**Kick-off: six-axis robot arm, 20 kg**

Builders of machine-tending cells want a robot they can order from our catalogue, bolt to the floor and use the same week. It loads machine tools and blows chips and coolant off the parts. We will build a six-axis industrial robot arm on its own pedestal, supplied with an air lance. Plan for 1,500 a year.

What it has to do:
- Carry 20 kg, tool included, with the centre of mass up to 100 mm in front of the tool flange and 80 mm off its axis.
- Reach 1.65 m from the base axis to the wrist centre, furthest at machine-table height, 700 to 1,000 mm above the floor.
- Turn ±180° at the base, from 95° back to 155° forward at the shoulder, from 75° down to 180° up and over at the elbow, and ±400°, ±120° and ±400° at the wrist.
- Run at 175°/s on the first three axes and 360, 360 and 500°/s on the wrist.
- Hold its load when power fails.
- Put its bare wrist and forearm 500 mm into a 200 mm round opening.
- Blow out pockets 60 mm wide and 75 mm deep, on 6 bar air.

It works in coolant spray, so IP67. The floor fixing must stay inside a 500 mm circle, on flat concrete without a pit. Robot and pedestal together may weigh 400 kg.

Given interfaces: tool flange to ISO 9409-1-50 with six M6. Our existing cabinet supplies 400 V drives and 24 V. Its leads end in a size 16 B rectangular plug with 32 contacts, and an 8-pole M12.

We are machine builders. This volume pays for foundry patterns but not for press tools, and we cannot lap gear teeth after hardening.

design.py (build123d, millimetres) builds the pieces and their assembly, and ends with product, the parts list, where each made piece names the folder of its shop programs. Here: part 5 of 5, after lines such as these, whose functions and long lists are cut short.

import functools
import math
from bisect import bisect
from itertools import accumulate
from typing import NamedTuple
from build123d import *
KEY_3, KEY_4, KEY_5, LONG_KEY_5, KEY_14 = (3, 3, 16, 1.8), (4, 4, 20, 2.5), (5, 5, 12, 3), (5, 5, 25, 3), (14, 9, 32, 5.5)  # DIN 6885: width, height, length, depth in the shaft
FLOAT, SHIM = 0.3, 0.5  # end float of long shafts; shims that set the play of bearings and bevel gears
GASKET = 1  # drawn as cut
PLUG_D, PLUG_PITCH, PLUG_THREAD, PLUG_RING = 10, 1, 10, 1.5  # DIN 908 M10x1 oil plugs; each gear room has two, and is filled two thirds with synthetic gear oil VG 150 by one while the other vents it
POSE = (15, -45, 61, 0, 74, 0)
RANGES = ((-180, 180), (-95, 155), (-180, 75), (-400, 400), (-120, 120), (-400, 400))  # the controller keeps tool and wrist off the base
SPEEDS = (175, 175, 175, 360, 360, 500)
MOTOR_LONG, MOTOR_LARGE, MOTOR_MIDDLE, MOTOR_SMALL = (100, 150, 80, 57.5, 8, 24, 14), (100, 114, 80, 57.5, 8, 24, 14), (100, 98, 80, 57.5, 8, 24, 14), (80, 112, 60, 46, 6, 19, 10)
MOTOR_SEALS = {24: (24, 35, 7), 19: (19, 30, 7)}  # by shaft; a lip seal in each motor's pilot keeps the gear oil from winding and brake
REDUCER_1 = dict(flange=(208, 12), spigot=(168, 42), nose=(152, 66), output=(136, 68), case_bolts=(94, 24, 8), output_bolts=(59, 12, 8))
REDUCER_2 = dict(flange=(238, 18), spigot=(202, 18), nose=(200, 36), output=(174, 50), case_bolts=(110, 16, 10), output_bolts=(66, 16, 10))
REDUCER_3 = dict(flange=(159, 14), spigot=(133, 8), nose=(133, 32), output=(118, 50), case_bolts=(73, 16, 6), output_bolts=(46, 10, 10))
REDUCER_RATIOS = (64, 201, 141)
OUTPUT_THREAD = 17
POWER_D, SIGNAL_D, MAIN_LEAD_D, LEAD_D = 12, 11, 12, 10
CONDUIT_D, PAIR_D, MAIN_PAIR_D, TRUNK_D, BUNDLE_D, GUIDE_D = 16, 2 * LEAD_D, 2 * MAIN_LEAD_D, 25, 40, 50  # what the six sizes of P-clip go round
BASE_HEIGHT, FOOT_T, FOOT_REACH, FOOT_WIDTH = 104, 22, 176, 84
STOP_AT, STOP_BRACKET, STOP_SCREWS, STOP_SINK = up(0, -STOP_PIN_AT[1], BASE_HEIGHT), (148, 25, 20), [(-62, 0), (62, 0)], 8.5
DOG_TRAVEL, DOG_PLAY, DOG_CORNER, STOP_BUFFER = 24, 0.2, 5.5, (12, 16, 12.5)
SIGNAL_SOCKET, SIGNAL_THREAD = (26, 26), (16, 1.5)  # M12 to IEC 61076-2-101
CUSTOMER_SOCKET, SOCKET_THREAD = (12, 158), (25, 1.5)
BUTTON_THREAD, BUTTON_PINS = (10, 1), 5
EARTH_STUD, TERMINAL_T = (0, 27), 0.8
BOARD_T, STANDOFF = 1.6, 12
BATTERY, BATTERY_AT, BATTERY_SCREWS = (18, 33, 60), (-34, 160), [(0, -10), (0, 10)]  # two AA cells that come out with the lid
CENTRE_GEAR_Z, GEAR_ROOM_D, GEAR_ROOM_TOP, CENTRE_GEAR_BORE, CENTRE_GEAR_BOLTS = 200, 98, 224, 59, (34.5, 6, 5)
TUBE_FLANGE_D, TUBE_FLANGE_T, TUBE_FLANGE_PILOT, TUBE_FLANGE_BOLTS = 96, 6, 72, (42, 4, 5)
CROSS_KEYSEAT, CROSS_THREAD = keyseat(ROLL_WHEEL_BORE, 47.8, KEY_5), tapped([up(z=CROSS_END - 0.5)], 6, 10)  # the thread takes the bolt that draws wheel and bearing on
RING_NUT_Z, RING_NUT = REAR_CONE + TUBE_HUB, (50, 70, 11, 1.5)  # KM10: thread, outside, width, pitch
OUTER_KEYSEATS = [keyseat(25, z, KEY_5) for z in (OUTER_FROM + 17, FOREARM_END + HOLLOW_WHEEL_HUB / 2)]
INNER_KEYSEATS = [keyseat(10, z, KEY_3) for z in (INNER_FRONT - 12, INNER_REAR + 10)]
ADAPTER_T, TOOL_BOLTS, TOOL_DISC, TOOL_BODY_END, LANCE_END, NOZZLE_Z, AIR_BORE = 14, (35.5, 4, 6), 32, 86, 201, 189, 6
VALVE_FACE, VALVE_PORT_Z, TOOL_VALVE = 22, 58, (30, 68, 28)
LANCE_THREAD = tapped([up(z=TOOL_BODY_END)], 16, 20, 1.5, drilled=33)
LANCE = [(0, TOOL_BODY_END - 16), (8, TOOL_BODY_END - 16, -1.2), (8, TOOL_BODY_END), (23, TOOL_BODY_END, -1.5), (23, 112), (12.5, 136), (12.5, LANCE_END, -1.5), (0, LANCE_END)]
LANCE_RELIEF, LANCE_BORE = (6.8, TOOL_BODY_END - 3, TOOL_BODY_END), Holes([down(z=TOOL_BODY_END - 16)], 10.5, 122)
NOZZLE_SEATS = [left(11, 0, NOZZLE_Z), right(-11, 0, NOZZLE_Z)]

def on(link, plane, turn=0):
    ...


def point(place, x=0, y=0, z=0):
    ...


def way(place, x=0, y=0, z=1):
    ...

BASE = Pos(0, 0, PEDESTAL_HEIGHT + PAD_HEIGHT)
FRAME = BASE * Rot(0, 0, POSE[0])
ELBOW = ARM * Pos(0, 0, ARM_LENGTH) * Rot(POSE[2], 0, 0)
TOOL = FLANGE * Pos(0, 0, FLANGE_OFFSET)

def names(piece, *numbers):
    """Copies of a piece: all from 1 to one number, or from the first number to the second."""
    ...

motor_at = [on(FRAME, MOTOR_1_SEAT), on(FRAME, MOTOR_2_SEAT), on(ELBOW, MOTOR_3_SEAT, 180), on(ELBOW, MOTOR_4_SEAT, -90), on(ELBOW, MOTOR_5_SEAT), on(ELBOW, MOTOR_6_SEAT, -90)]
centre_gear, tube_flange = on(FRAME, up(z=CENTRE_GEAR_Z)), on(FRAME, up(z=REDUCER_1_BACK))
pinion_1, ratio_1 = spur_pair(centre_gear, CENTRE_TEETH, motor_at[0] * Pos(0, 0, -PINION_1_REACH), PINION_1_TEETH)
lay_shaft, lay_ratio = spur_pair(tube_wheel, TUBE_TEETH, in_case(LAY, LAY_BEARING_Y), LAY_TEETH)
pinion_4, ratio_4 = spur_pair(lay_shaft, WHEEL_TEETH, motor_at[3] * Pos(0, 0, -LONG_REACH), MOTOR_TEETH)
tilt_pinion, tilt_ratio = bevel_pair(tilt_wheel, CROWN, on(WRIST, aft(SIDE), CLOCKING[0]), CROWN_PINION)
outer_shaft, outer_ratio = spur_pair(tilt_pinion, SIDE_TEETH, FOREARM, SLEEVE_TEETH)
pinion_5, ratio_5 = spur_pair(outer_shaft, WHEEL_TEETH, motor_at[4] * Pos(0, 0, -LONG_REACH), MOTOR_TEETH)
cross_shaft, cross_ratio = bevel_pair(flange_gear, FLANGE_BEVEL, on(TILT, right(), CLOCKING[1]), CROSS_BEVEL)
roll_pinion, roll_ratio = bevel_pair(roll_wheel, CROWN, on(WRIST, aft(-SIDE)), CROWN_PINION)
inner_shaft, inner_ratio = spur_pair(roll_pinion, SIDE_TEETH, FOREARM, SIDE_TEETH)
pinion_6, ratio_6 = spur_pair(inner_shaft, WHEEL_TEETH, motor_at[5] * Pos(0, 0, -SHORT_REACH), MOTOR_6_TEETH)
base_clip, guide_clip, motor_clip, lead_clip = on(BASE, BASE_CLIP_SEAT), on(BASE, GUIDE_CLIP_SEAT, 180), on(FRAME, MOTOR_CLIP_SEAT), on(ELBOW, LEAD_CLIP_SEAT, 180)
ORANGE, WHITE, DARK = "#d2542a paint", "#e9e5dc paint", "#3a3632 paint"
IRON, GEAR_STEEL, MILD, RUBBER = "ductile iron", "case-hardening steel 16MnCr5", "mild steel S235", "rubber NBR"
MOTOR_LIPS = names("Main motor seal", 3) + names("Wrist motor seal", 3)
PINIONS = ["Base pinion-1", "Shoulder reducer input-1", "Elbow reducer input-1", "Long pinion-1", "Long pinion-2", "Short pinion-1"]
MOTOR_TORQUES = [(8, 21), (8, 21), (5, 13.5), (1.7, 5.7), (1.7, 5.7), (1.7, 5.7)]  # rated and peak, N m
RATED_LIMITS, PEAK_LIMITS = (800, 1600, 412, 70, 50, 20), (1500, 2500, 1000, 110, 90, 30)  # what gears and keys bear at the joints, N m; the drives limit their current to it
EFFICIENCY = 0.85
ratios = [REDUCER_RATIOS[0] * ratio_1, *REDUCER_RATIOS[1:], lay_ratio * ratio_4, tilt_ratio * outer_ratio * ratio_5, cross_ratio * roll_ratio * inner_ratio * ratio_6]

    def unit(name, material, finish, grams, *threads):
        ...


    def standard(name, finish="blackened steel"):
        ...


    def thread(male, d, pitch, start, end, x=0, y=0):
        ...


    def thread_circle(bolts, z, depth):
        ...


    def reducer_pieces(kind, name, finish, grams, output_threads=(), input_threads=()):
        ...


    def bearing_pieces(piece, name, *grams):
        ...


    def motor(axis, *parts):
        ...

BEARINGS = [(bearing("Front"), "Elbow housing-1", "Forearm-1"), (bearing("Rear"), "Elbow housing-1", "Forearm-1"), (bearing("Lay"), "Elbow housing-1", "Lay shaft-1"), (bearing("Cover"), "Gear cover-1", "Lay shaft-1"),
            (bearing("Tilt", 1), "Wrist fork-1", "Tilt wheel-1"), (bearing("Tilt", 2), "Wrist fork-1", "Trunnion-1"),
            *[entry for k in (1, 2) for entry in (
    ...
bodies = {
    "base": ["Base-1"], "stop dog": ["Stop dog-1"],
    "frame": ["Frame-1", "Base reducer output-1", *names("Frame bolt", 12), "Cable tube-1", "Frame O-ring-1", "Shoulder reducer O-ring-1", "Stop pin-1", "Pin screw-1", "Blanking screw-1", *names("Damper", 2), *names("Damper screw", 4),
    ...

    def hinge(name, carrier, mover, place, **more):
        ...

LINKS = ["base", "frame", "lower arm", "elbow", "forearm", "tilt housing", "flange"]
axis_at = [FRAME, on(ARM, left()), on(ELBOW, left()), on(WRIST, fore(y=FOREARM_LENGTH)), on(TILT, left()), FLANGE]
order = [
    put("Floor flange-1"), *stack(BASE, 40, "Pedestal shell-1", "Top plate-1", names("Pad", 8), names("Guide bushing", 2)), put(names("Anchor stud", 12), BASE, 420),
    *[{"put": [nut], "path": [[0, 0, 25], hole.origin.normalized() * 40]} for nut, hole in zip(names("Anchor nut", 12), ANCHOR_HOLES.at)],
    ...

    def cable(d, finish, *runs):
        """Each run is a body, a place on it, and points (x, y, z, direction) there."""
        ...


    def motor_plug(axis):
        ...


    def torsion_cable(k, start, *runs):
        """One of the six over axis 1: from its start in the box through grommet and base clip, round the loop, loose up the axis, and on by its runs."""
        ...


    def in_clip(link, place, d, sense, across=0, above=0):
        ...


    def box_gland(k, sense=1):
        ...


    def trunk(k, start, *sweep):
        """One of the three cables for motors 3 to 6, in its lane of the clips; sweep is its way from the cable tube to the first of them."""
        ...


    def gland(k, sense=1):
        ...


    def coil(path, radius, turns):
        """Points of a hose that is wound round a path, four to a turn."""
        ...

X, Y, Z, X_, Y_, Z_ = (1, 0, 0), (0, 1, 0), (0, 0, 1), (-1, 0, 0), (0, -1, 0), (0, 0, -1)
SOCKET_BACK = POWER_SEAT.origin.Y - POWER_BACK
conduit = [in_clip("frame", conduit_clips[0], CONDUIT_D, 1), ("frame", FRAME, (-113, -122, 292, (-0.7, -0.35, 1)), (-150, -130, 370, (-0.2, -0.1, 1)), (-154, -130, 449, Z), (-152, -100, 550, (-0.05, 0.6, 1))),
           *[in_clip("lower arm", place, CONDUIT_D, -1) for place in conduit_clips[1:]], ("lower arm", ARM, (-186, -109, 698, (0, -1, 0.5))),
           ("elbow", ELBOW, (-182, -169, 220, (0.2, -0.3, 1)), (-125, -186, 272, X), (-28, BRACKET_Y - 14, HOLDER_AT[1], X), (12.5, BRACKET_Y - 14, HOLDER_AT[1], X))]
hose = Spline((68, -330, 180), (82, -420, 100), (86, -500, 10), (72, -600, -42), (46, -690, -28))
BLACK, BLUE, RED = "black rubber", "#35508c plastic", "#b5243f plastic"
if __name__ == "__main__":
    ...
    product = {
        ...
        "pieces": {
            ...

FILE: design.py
            **reducer_pieces("Base", "hollow cycloidal reducer 64:1, 800 N m, with main bearings and seals", ORANGE, (5600, 9200, 1300),
                             thread_circle(TUBE_FLANGE_BOLTS, -REDUCER_1["spigot"][1], -12), thread_circle(CENTRE_GEAR_BOLTS, CENTRE_GEAR_Z - BASE_HEIGHT, 12)),
            **reducer_pieces("Shoulder", "cycloidal reducer size 160, 201:1, 1600 N m, with main bearings, seal and closed output", "blackened steel", (5100, 12000, 280), thread_circle(REDUCER_2["output_bolts"], REDUCER_2["output"][1], OUTPUT_THREAD)),
            **reducer_pieces("Elbow", "cycloidal reducer size 42, 141:1, 412 N m, with main bearings, seal and closed output", "blackened steel", (1500, 4800, 260), thread_circle(REDUCER_3["output_bolts"], REDUCER_3["output"][1], OUTPUT_THREAD)),
            **bearing_pieces("Front", "taper roller bearing 30212, 60 x 110 x 23.75", 290, 600),
            **bearing_pieces("Rear", "taper roller bearing 30210, 50 x 90 x 21.75", 178, 362),
            **bearing_pieces("Side", "double-row angular contact ball bearing 3201, 12 x 32 x 15.9", 28, 30),
            **bearing_pieces("Tilt", "thin section ball bearing 61809 NR with snap ring, 45 x 58 x 7", 19, 23),
            **bearing_pieces("Shaft needle", "drawn cup needle bearing HK1214.2RS, sealed, 12 x 16 x 14", 3.8, 2.7),
            **bearing_pieces("Side needle", "drawn cup needle bearing HK1616, 16 x 22 x 16", 7, 9),
            **bearing_pieces("Cross needle", "drawn cup needle bearing HK2012, 20 x 26 x 12", 6, 8),
            **bearing_pieces("Lay", "deep groove ball bearing 6000, open, 10 x 26 x 8", 10, 9),
            **bearing_pieces("Cover", "deep groove ball bearing 608, open, 8 x 22 x 7", 6.5, 5.5),
            **bearing_pieces("Shaft", "deep groove ball bearing 6805, sealed, 25 x 37 x 7", 11, 11),
            **bearing_pieces("Cross", "deep groove ball bearing 6002, open, 15 x 32 x 9", 15, 15),
            **bearing_pieces("Gear", "deep groove ball bearing 6905, open, 25 x 42 x 9", 20, 22),
            **bearing_pieces("Flange", "deep groove ball bearing 6904, open, 20 x 37 x 9", 18, 19),
            "Forearm seal": unit("rotary shaft seal 90 x 110 x 12, type A, nbr", RUBBER, BLACK, 83),
            "Tilt seal": unit("rotary shaft seal 45 x 58 x 7, type A, nbr", RUBBER, BLACK, 14),
            "Shaft seal": unit("rotary shaft seal 25 x 37 x 7, type A, nbr", RUBBER, BLACK, 8), "Inner seal": unit("rotary shaft seal 12 x 16 x 3, nbr", RUBBER, BLACK, 0.6),
            **{f"{kind} motor seal": unit("rotary shaft seal {} x {} x {}, type A, fkm".format(*MOTOR_SEALS[size[5]]), "rubber FKM", BLACK, grams) for kind, size, grams in (("Main", MOTOR_LARGE, 7), ("Wrist", MOTOR_SMALL, 6))},
            "Sealing cap": unit("sealing end cap 42 x 7, nbr", RUBBER, BLACK, 11),
            "Main motor O-ring": standard("ORING 76x2", BLACK), "Wrist motor O-ring": standard("ORING 56x2", BLACK), "Wrist O-ring": unit("O-ring 115 x 2, nbr", RUBBER, BLACK, 1.4),
            "Cover O-ring": unit("O-ring 94 x 1.5, nbr", RUBBER, BLACK, 0.7),
            **{f"{piece} O-ring": standard(f"ORING {d}x2", BLACK) for piece, d in (("Base reducer", 164), ("Frame", 94), ("Cable tube", 48), ("Tube flange", 68), ("Shoulder reducer", 198), ("Elbow reducer", 129))},
            "Grommet": unit("split cable grommet 40, six holes, nbr", RUBBER, BLACK, 13),
            "Oil plug": unit("screw plug DIN908 M10x1, steel, hexagon socket 5", MILD, "zinc steel", 7.3, thread(True, PLUG_D, PLUG_PITCH, -1.5, -8)),
            "Plug ring": unit("sealing ring DIN7603 A 10 x 13.5 x 1.5", "copper", "copper", 0.8),
            "Ring nut": unit("bearing lock nut KM10, M50x1.5, self-locking", "steel C45", "bright steel", 140, thread(False, RING_NUT[0], RING_NUT[3], 0, RING_NUT[2])),
            "Circlip": {**unit("shaft circlip DIN 471 10 x 1, groove 9.6 x 1.1", "spring steel", "blackened steel", 0.4), "flexible": True},
            "Wheel circlip": {**unit("shaft circlip DIN 471 25 x 1.2, groove 23.9 x 1.3", "spring steel", "blackened steel", 2), "flexible": True},
            "Flange circlip": {**unit("bore circlip DIN 472 37 x 1.5, groove 39 x 1.6", "spring steel", "blackened steel", 3.7), "flexible": True},
            "Gear circlip": {**unit("bore circlip DIN 472 42 x 1.75, groove 44.5 x 1.85", "spring steel", "blackened steel", 5.4), "flexible": True},
            **{piece: unit("parallel key DIN6885 A {} x {} x {}, steel C45".format(*key), "steel C45", "bright steel", grams)
               for piece, key, grams in (("Gear key", KEY_3, 1.1), ("Side key", KEY_4, 2.4), ("Cross key", KEY_5, 2.1), ("Outer shaft key", KEY_5, 2.1), ("Flange key", LONG_KEY_5, 4.7), ("Tube key", KEY_14, 29))},
            "Thrust washer": unit("plain thrust washer 12 x 20 x 1", "phosphor bronze", "bronze", 1.7), "Wide thrust washer": unit("plain thrust washer 12 x 28 x 1", "phosphor bronze", "bronze", 4.4),
            "Cross washer": unit("plain thrust washer 20 x 30 x 1", "phosphor bronze", "bronze", 3.4),
            # Shims are chosen in steps of 0.05 at assembly, and drawn at their middle size
            **{f"{piece} shim": unit(f"shim ring {size} x {SHIM}", "steel DC01", "bright steel", grams) for piece, size, grams in (
                ("Tilt", "45 x 49", 1.1), ("Flange", "25 x 30", 0.8), ("Cover", "26 x 32", 1.1), ("Pinion", "DIN 988 12 x 18", 0.6), ("Gear", "DIN 988 15 x 21", 0.7), ("Wheel", "DIN 988 17 x 24", 0.9),
                ("Tube", "DIN 988 50 x 62", 4.1))},
            "End washer": unit("large washer ISO7093 M5", MILD, "zinc steel", 1.5), "Flange washer": unit("large washer 6.4 x 30 x 3", MILD, "zinc steel", 16),
            "Damper": unit("polyurethane bumper 18 x 40 x 16 on a steel back, two sunk holes for M5", "TPU", BLACK, 23), "Damper screw": standard("ISO4762 M5x10"),
            "Stop buffer": unit("polyurethane buffer block 12 x 16 x 12.5, 90 Shore A", "TPU", BLACK, 2.5), "Pin screw": standard("ISO4026 M6x16"), "Bracket screw": standard("ISO4762 M6x12"),
            "Blanking screw": standard("ISO7380 M10x16", ORANGE), "Hanger screw, thread lock": standard("ISO4762 M6x16"),
            "Anchor stud": unit("floor anchor stud M10", MILD, "zinc steel", 21, thread(True, 10, 1.5, 0, 34)),
            "Anchor nut": standard("ISO4032 M10", "zinc steel"),
            "Base washer": standard("ISO7089 M12", "zinc steel"), "Base bolt": standard("ISO4762 M12x50"), "Base reducer screw": standard("ISO4762 M8x20"), "Frame bolt": standard("ISO4762 M8x120"),
            "Centre gear screw": standard("ISO4762 M5x25"), "Main motor screw": standard("ISO4762 M8x20", ORANGE), "Shoulder reducer screw": standard("ISO4762 M10x35"), "Arm screw": standard("ISO4762 M10x30"),
            "Elbow reducer screw": standard("ISO4762 M6x25"), "Gear cover screw": standard("ISO4762 M6x35"), "Wrist motor screw": standard("ISO4762 M6x20", ORANGE), "Wrist screw": standard("ISO4762 M8x35"),

            "Tilt wheel screw": standard("ISO4762 M5x30"), "Trunnion screw": standard("ISO4762 M4x25"), "Short screw": standard("ISO4762 M6x12"), "Clip screw": standard("ISO4762 M6x10"),
            "Block screw": standard("ISO4762 M4x25"), "Adapter screw": standard("ISO4762 M6x16"), "Tool screw": standard("ISO4762 M6x25"), "End screw": standard("ISO7380 M5x10"),
            "Cover screw": standard("ISO7380 M5x10", "zinc steel"), "Plate screw": standard("ISO7380 M5x12", "zinc steel"), "Wrist cover screw": standard("ISO7380 M4x10", ORANGE),
            "Stop screw": standard("ISO4762 M8x30"), "Tube flange screw": standard("ISO4762 M5x16"), "Socket screw": standard("ISO7380 M4x8", "zinc steel"), "Nose screw": standard("ISO7380 M4x6", ORANGE),
            "Standoff screw": unit("self-sealing button screw M3x8 with captive seal", MILD, "zinc steel", 0.6, thread(True, 3, 0.5, 0, -8)),
            "Earth screw": unit("self-sealing button screw M5x12 with captive seal", MILD, "zinc steel", 2.8, thread(True, 5, 0.8, 0, -12)),
            "Earth terminal": unit("serrated earth ring terminal M5, 2.5 mm2", "copper", "zinc steel", 2), "Earth nut": standard("ISO4032 M5", "zinc steel"),
            "Socket nut": unit("lock nut M25x1.5", "brass C360", "zinc steel", 6, thread(False, *SOCKET_THREAD, 0, 3.5)),
            "Signal nut": unit("lock nut M16x1.5", "brass C360", "zinc steel", 3, thread(False, *SIGNAL_THREAD, 0, 3)),
            "Button nut": unit("panel nut M10x1", "brass C360", "zinc steel", 0.8, thread(False, *BUTTON_THREAD, 0, 2)),
            "Board screw": standard("ISO7380 M3x6", "zinc steel"), "Dowel": standard("ISO2338 6x16", "ground steel"),
            "Standoff": unit("hexagon standoff M3 x 12, female both ends", "brass C360", "brass", 2, thread(False, 3, 0.5, 0, STANDOFF)),
            "Power socket": unit("rectangular bulkhead connector size 16 B, 32 contacts and earth, 500 V 16 A, with flange seal, IP67", "aluminium", "grey paint", 260),
            "Signal socket": unit("M12 panel connector with M16x1.5 thread, 8 poles, screened, 30 V 2 A, IP67", "zinc", "zinc steel", 24, thread(True, *SIGNAL_THREAD, 0, -14)),
            "Customer socket": unit("keyed circular panel socket M25, 24 V signals and air, IP67", "PA6-GF30", "black plastic", 70, thread(True, *SOCKET_THREAD, 0, -14)),
            "Brake button": unit("sealed momentary push button M10x1 with guard collar, 24 V 5 A, solder pins", "PA6", "black plastic", 4, thread(True, *BUTTON_THREAD, 0, -9)),
            "Battery": unit("primary lithium backup battery pack 7.2 V with fuse, lead and plug", "ABS", "blue plastic", 50, *[thread(False, 3, 0.5, 0, -5, *p) for p in BATTERY_SCREWS]),
            **{f"{piece} clip": unit(f"rubber-lined P-clip {d} x 15", MILD, "blackened steel", grams)
               for piece, d, grams in (("Conduit", CONDUIT_D, 16), ("Lead", PAIR_D, 18), ("Main lead", MAIN_PAIR_D, 20), ("Harness", TRUNK_D, 23), ("Base", BUNDLE_D, 30), ("Guide", GUIDE_D, 36))},
            "Terminal box": unit("die-cast terminal box 76 x 110 x 44 with seven screened glands and a wall between its 500 V and its signal terminals, IP67", "aluminium", ORANGE, 520),
            "Conduit holder": unit("conduit holder NW13", "PA6", "black plastic", 40),
            "Valve block": unit("junction box with 24 V 2 W air shut-off valve, IP67", "aluminium", "black plastic", 320),
            "Tool valve": unit("2/2 manifold solenoid valve 24 V 2 W with face seal and push-in fitting", "aluminium", DARK, 140),
            "Nozzle": unit("flat jet air nozzle M8x1, orifice 0.8", "stainless steel 303", "stainless steel", 11, thread(True, 8, 1, 0, -5.5))},
        "bodies": bodies,
        "joins": [
            *[[a, b, "weld"] for a, b in (("Floor flange-1", "Pedestal shell-1"), ("Pedestal shell-1", "Top plate-1"), *(("Top plate-1", pad) for pad in names("Pad", 8)))],  # MAG fillet welds
            # Inner rings and needle cups are pressed. Outer rings are push fits in H7 seats, kept by shoulders, and so is the rear cone, which its ring nut clamps
            *[[ring, seat, "press"] for rings, *seats in BEARINGS for ring, seat in zip(rings, seats) if "needle bearing inner" not in ring],
            *[[*motor(axis, "rotor"), PINIONS[axis - 1], "press"] for axis in range(1, 7)],  # chilled and pressed in on the bench, with the rotor backed at its rear end, which spares the motor's bearings
            *[[a, b, "press"] for a, b in (("Grommet-1", "Base-1"), ("Forearm seal-1", "Elbow housing-1"), ("Shaft seal-3", "Tilt housing-1"), ("Sealing cap-1", "Tilt housing-1"),
                                           ("Dowel-7", "Tool flange-1"))],
            *[[f"{seal}-{k}", seat, "press"] for seal, seat in (("Tilt seal", "Wrist fork-1"), ("Shaft seal", "Forearm-1"), ("Inner seal", "Outer shaft-1")) for k in (1, 2)],
            *[[MOTOR_LIPS[axis - 1], *motor(axis, "stator"), "press"] for axis in range(1, 7)],
            # Keyed hubs are warmed and shrunk on, so that they have no play when the torque turns round
            *[[hub, shaft, "press"] for hub, shaft in (("Sleeve gear-1", "Outer shaft-1"), ("Inner gear-1", "Inner shaft-1"), ("Side gear-1", "Side shaft-1"), ("Side gear-2", "Side shaft-2"), ("Spur wheel-1", "Lay shaft-1"),
                                                       ("Flange gear-1", "Tool flange-1"), ("Tube wheel-1", "Forearm-1"))],
            # Screws and threads carry these; the glue is anaerobic sealant against oil and air
            *[[a, b, "glue"] for a, b in (("Frame-1", "Base reducer output-1"), ("Tilt wheel-1", "Tilt housing-1"), ("Trunnion-1", "Tilt housing-1"),
                                          ("Lance-1", "Tool body-1"), ("Nozzle-1", "Lance-1"), ("Nozzle-2", "Lance-1"))],
            *[[buffer, "Stop bracket-1", "glue"] for buffer in names("Stop buffer", 2)], ["Guide clip-1", "Guide ring-1", "clamp"],
            # Medium threadlocker; all screws inside the gear cases have it, and only those on the axes of shafts are listed
            *[[screw, shaft, "glue"] for screw, shaft in zip([*names("End screw", 4), "Short screw-1"], [*names("Side shaft", 2), "Inner shaft-1", "Inner shaft-1", "Tool flange-1"])],
            *[[button, "Brake board-1", "solder"] for button in names("Brake button", 6)]],
        "joints": [
            *[hinge(f"axis {k + 1}", LINKS[k], LINKS[k + 1], axis_at[k], range=[end - POSE[k] for end in RANGES[k]],
                    **({"after": {f"axis {other}": 0 for other in range(1, 7) if other != k + 1}} if k > 2 else {})) for k in range(6)],
            *[hinge(f"motor {k + 1}", "frame" if k < 2 else "elbow", f"rotor {k + 1}", motor_at[k]) for k in range(6)],
            *[hinge(name, carrier, name, place) for name, carrier, place in (
                ("centre gear", "frame", centre_gear), ("lay shaft", "elbow", lay_shaft), ("outer shaft", "forearm", outer_shaft), ("inner shaft", "forearm", inner_shaft),
                ("tilt pinion", "forearm", tilt_pinion), ("roll pinion", "forearm", roll_pinion), ("cross shaft", "tilt housing", cross_shaft),
                ("hollow wheel", "elbow", outer_shaft), ("inner wheel", "elbow", inner_shaft), ("roll wheel", "forearm", cross_shaft))],
            {"name": "stop dog", "type": "slide", "on": "base", "moves": "stop dog", "at": on(BASE, STOP_AT).position, "axis": X, "range": [-DOG_TRAVEL, DOG_TRAVEL]}],
        "stops": [{"joint": "stop dog", "at": end, "between": ["Stop dog-1", "Stop bracket-1"]} for end in (-DOG_TRAVEL, DOG_TRAVEL)],
        "followers": [{"joint": "stop dog", "between": ["Stop dog-1", "Stop pin-1"], "pushed": True}],
        # The wrist is a differential: each of these wheels turns in the link that carries its pinion, and the key in its keyway ties it to a shaft that rides in the next link.
        "loops": [{"between": [wheel, shaft], "type": "slot", "at": on(place, slot.at).position, "axis": way(place), "along": way(on(place, slot.at))} for wheel, shaft, place, slot in (
            ("roll wheel", "cross shaft", cross_shaft, CROSS_KEYSEAT), ("hollow wheel", "outer shaft", outer_shaft, OUTER_KEYSEATS[1]), ("inner wheel", "inner shaft", inner_shaft, INNER_KEYSEATS[1]))],
        "couples": [
            {"follows": "centre gear", "drive": "axis 1", "ratio": REDUCER_RATIOS[0], "between": ["Base reducer input-1", "Base reducer output-1"], "unit": True},
            {"follows": "motor 1", "drive": "centre gear", "ratio": ratio_1, "between": ["Base pinion-1", "Centre gear-1"]},
            {"follows": "motor 2", "drive": "axis 2", "ratio": REDUCER_RATIOS[1], "between": ["Shoulder reducer input-1", "Shoulder reducer output-1"], "unit": True},
            {"follows": "motor 3", "drive": "axis 3", "ratio": -REDUCER_RATIOS[2], "between": ["Elbow reducer input-1", "Elbow reducer output-1"], "unit": True},
            {"follows": "lay shaft", "drive": "axis 4", "ratio": -lay_ratio, "between": ["Lay shaft-1", "Tube wheel-1"]},
            {"follows": "motor 4", "drive": "lay shaft", "ratio": ratio_4, "between": ["Long pinion-1", "Spur wheel-1"]},
            {"follows": "tilt pinion", "drive": "axis 5", "ratio": tilt_ratio, "between": ["Side shaft-1", "Tilt wheel-1"]},
            {"follows": "outer shaft", "drive": "tilt pinion", "ratio": outer_ratio, "between": ["Sleeve gear-1", "Side gear-1"]},
            {"follows": "motor 5", "drive": "hollow wheel", "ratio": ratio_5, "between": ["Long pinion-2", "Hollow wheel-1"]},
            {"follows": "cross shaft", "drive": "axis 6", "ratio": -cross_ratio, "between": ["Cross shaft-1", "Flange gear-1"]},
            {"follows": "roll pinion", "drive": "roll wheel", "ratio": roll_ratio, "between": ["Side shaft-2", "Roll wheel-1"]},
            {"follows": "inner shaft", "drive": "roll pinion", "ratio": inner_ratio, "between": ["Inner gear-1", "Side gear-2"]},
            {"follows": "motor 6", "drive": "inner wheel", "ratio": ratio_6, "between": ["Short pinion-1", "Spur wheel-2"]}],
        # Motor 5 also turns with axis 4, and motor 6 with both axis 4 and axis 5, of which "with" names one
        "drives": [{"joint": f"axis {k + 1}", "by": motor(k + 1, "stator", "rotor"), "rated": min(round(EFFICIENCY * abs(ratios[k]) * MOTOR_TORQUES[k][0]), RATED_LIMITS[k]),
                    "peak": min(round(EFFICIENCY * abs(ratios[k]) * MOTOR_TORQUES[k][1]), PEAK_LIMITS[k]), "speed": SPEEDS[k], "brake": True, **({"with": f"axis {k}"} if k > 3 else {})} for k in range(6)],
        "tools": [{"on": "Tool flange-1", "at": TOOL.position, "payload_kg": 20}],
        # Supply rails, all from the controller's cabinet, which fuses them; its two stop channels, with the cell's fence, cut the first two together:
        #   motor power, 3 x 400 V from six drives, by the power socket: 21 A peak to motors 1 and 2 (1.5 mm2, two contacts a phase), 14 A to motor 3 (1 mm2), 6 A to motors 4 to 6 (0.75 mm2);
        #     earth to each motor and to the earth stud; the six thermistors in one loop. With the brakes that takes 29 of its 32 contacts
        #   brake release, 24 V 3.5 A, by the power socket to the brake board, whose diodes pass it to all six brakes; the cabinet opens it with plain contacts, and a 33 V suppressor across each coil lets the brake close at once
        #   brake buttons, 24 V 3.5 A, the same way, live only while the cabinet's key switch is held to "release"; each guarded button then frees one brake
        #   measurement, 24 V 0.3 A and the serial link, by the signal socket to the measuring board, which feeds six resolvers; the 7.2 V battery feeds only its turn counter
        #   customer, 24 V 1 A and air at 6 bar, by the customer socket and a lead of its own, which runs in the outside conduit to the valve block, and on to the tool valve
        # Motors 1 and 2 have a hybrid lead each (phases, earth, brake, thermistor, and three screened resolver pairs). Two power cables, for motors 3 and 4 and for 5 and 6, and their resolver cable run inside
        # the lower arm to the terminal box, and a hybrid lead from there to each. Brake cores and resolver pairs leave their cables just behind the power socket, and are drawn from there
        # Over axis 1 the six cables are greased and lie untied from the base clip to their clips on the frame; they are clamped without twist with the axis at its zero mark.
        # Over axis 2 the harness lies in a loop that swings over in mid range, and over axis 3 it bows from clip to clip. Other points just give their way
        "cables": [
            trunk(0, (-5, SOCKET_BACK, 47, Y_), (-37, 19, 289, (-1, 0.65, 0.4)), (-105, 16, 295, (-0.9, -1, -0.15))),
            trunk(1, (6, SOCKET_BACK, 54, Y_), (-30, 10, 298, (-1, 0.5, 0.45)), (-82, 9, 298, (-1, -0.7, -0.3))),
            trunk(2, (-23, 198, 29, Y_), (-47, 35, 282, (-1, 0.7, 0)), (-104, 24, 260, (-0.5, -1, -0.35))),
            torsion_cable(3, [(16, SOCKET_BACK, 62, Y_)], in_clip("frame", motor_clip, MAIN_PAIR_D, -1, -MAIN_LEAD_D / 2), ("frame", motor_at[0], (-57, 0, 161, Z), (1, 0, 219, X)), motor_plug(1)),
            torsion_cable(4, [(31, SOCKET_BACK, 60, Y_)], ("frame", FRAME, (18, -3.5, 275, Z)), in_clip("frame", motor_clip, MAIN_PAIR_D, -1, MAIN_LEAD_D / 2),
                          ("frame", FRAME, (21, -1, 362, (0.1, 0, 1)), (42, -44, 436, (0.45, -1, 0.4))), motor_plug(2)),
            torsion_cable(5, [(*CUSTOMER_SOCKET, 95, Z_), (7, 163, 67, (-0.45, 0, -1)), (-3, 154, 49, (-0.5, -1, -0.75))],
                          ("frame", FRAME, (-31, 26, 266, (-1, 0.3, 0.4)), (-79, 7, 269, (-0.6, -1, -0.3))), *conduit), cable(CONDUIT_D, BLACK, *conduit),
            cable(4, BLACK, ("base", BASE, (SIGNAL_SOCKET[0], SOCKET_BACK, SIGNAL_SOCKET[1], (0, -1, 0.3)), (34, 202, 35, Y_), (37, 186, 20, Z_))),
            cable(7, BLACK, ("base", BASE, (14, SOCKET_BACK, 48, Y_), (14, 205, 22, Z_))),
            cable(5, BLACK, ("base", BASE, (-30, SOCKET_BACK, 62, Y_), (-28, 197, 83, Z))),
            *[cable(1.5, colour, ("base", BASE * Pos(2.5 * pole, -2 * pole, 0), (*BATTERY_AT, BASE_HEIGHT + GASKET - BATTERY[2], Z_), (-46, 180, 36, Y), (-40, 206, 40, X), (-30, 178, 33, Y_), (-28, 149, 19, Z_)))
              for pole, colour in enumerate((RED, BLACK))],
            cable(3, "#9bb52a plastic", ("base", BASE, (-32, SOCKET_BACK, 48, Y_), (-38, 218, 38, (-0.4, 0, -1)), (-35, 232, 26, (0.8, 1, 0)), (-17, 236.6, EARTH_STUD[1], X))),
            cable(LEAD_D, BLACK, box_gland(3), ("elbow", ELBOW, (82, -126, 160, Z_), (74, -112, 50, (-0.1, 0.2, -1))), motor_plug(3)),
            cable(LEAD_D, BLACK, box_gland(4), ("elbow", ELBOW, (84, -100, 162, Z_), (92, -103, 48, Z_), (105, -75, 17, (0.53, 1, 0))), motor_plug(4)),
            cable(LEAD_D, BLACK, box_gland(5), ("elbow", ELBOW, (32, 52, 236, (0.2, 1, 0.25))), in_clip("elbow", lead_clip, PAIR_D, -1, -LEAD_D / 2), ("elbow", ELBOW, (66, 178, 238, (0.8, 1, -0.2)), (128, 260, 108, Z_)), motor_plug(5)),
            cable(LEAD_D, BLACK, box_gland(6), ("elbow", ELBOW, (17, 52, 235, (0.45, 1, 0.25))), in_clip("elbow", lead_clip, PAIR_D, -1, LEAD_D / 2), ("elbow", ELBOW, (36, 232, 253, Y)), motor_plug(6)),
            cable(5, RED, gland(0), ("elbow", ELBOW, (75, -242, 256, (1, 0, 0.4)), (160, -225, 296, (1, 0.2, 0.3)), (182, -222, 280, Z_), (160, -226, 259, (-1, -0.1, -0.25)), (88, -238, 248, X_)), gland(1, -1)),
            # The tool's coiled hose and lead wind round the forearm as axes 4 and 6 turn; the controller keeps these within about one turn while they are fitted
            cable(4, BLUE, gland(3), ("elbow", ELBOW, *coil(hose, 10, 34)), ("flange", TOOL, (VALVE_FACE + 18, -25, VALVE_PORT_Z, Y))),
            cable(3, BLACK, gland(2), ("elbow", ELBOW, *coil(hose, 5, 34)), ("flange", TOOL, (VALVE_FACE + 18, -25, VALVE_PORT_Z + 16, Y)))],
        "order": order,
        "show": [
            {"move": {"axis 1": -55, "axis 2": 70, "axis 3": -45, "axis 4": 0, "axis 5": -25, "axis 6": 0}, "seconds": 1.4},
            {"move": {"axis 1": -25, "axis 2": 85, "axis 3": -50, "axis 4": 40, "axis 5": -35, "axis 6": 400}, "seconds": 1.4},
            {"move": {"axis 1": 60, "axis 2": 50, "axis 3": -70, "axis 4": -90, "axis 5": -130, "axis 6": 0}, "seconds": 1.8},
            {"move": {f"axis {k}": 0 for k in range(1, 7)}, "seconds": 1.6}],
        "carries": [{"on": ["Tool flange-1"], "newtons": 200}],
        "stands": False,
        "mounted": ["Floor flange-1", *names("Anchor stud", 12)],
        "spec": {"grams": 340000, "ip": 67, "mates": [["Tool flange-1", "PCD 50"]],
                 "flows": [{"of": "air", "bar": 6, "in": point(TOOL, VALVE_FACE + 18, -22, VALVE_PORT_Z), "out": point(on(TOOL, NOZZLE_SEATS[0]), z=13), "bore": 2.5}]}}
    product["pieces"]["Lance"]["threads"] = [thread(True, 16, 1.5, LANCE_RELIEF[1], LANCE[0][1])]
    product["pieces"]["Tool body"]["threads"] = [thread(False, 16, 1.5, TOOL_BODY_END, TOOL_BODY_END - LANCE_THREAD.thread)]
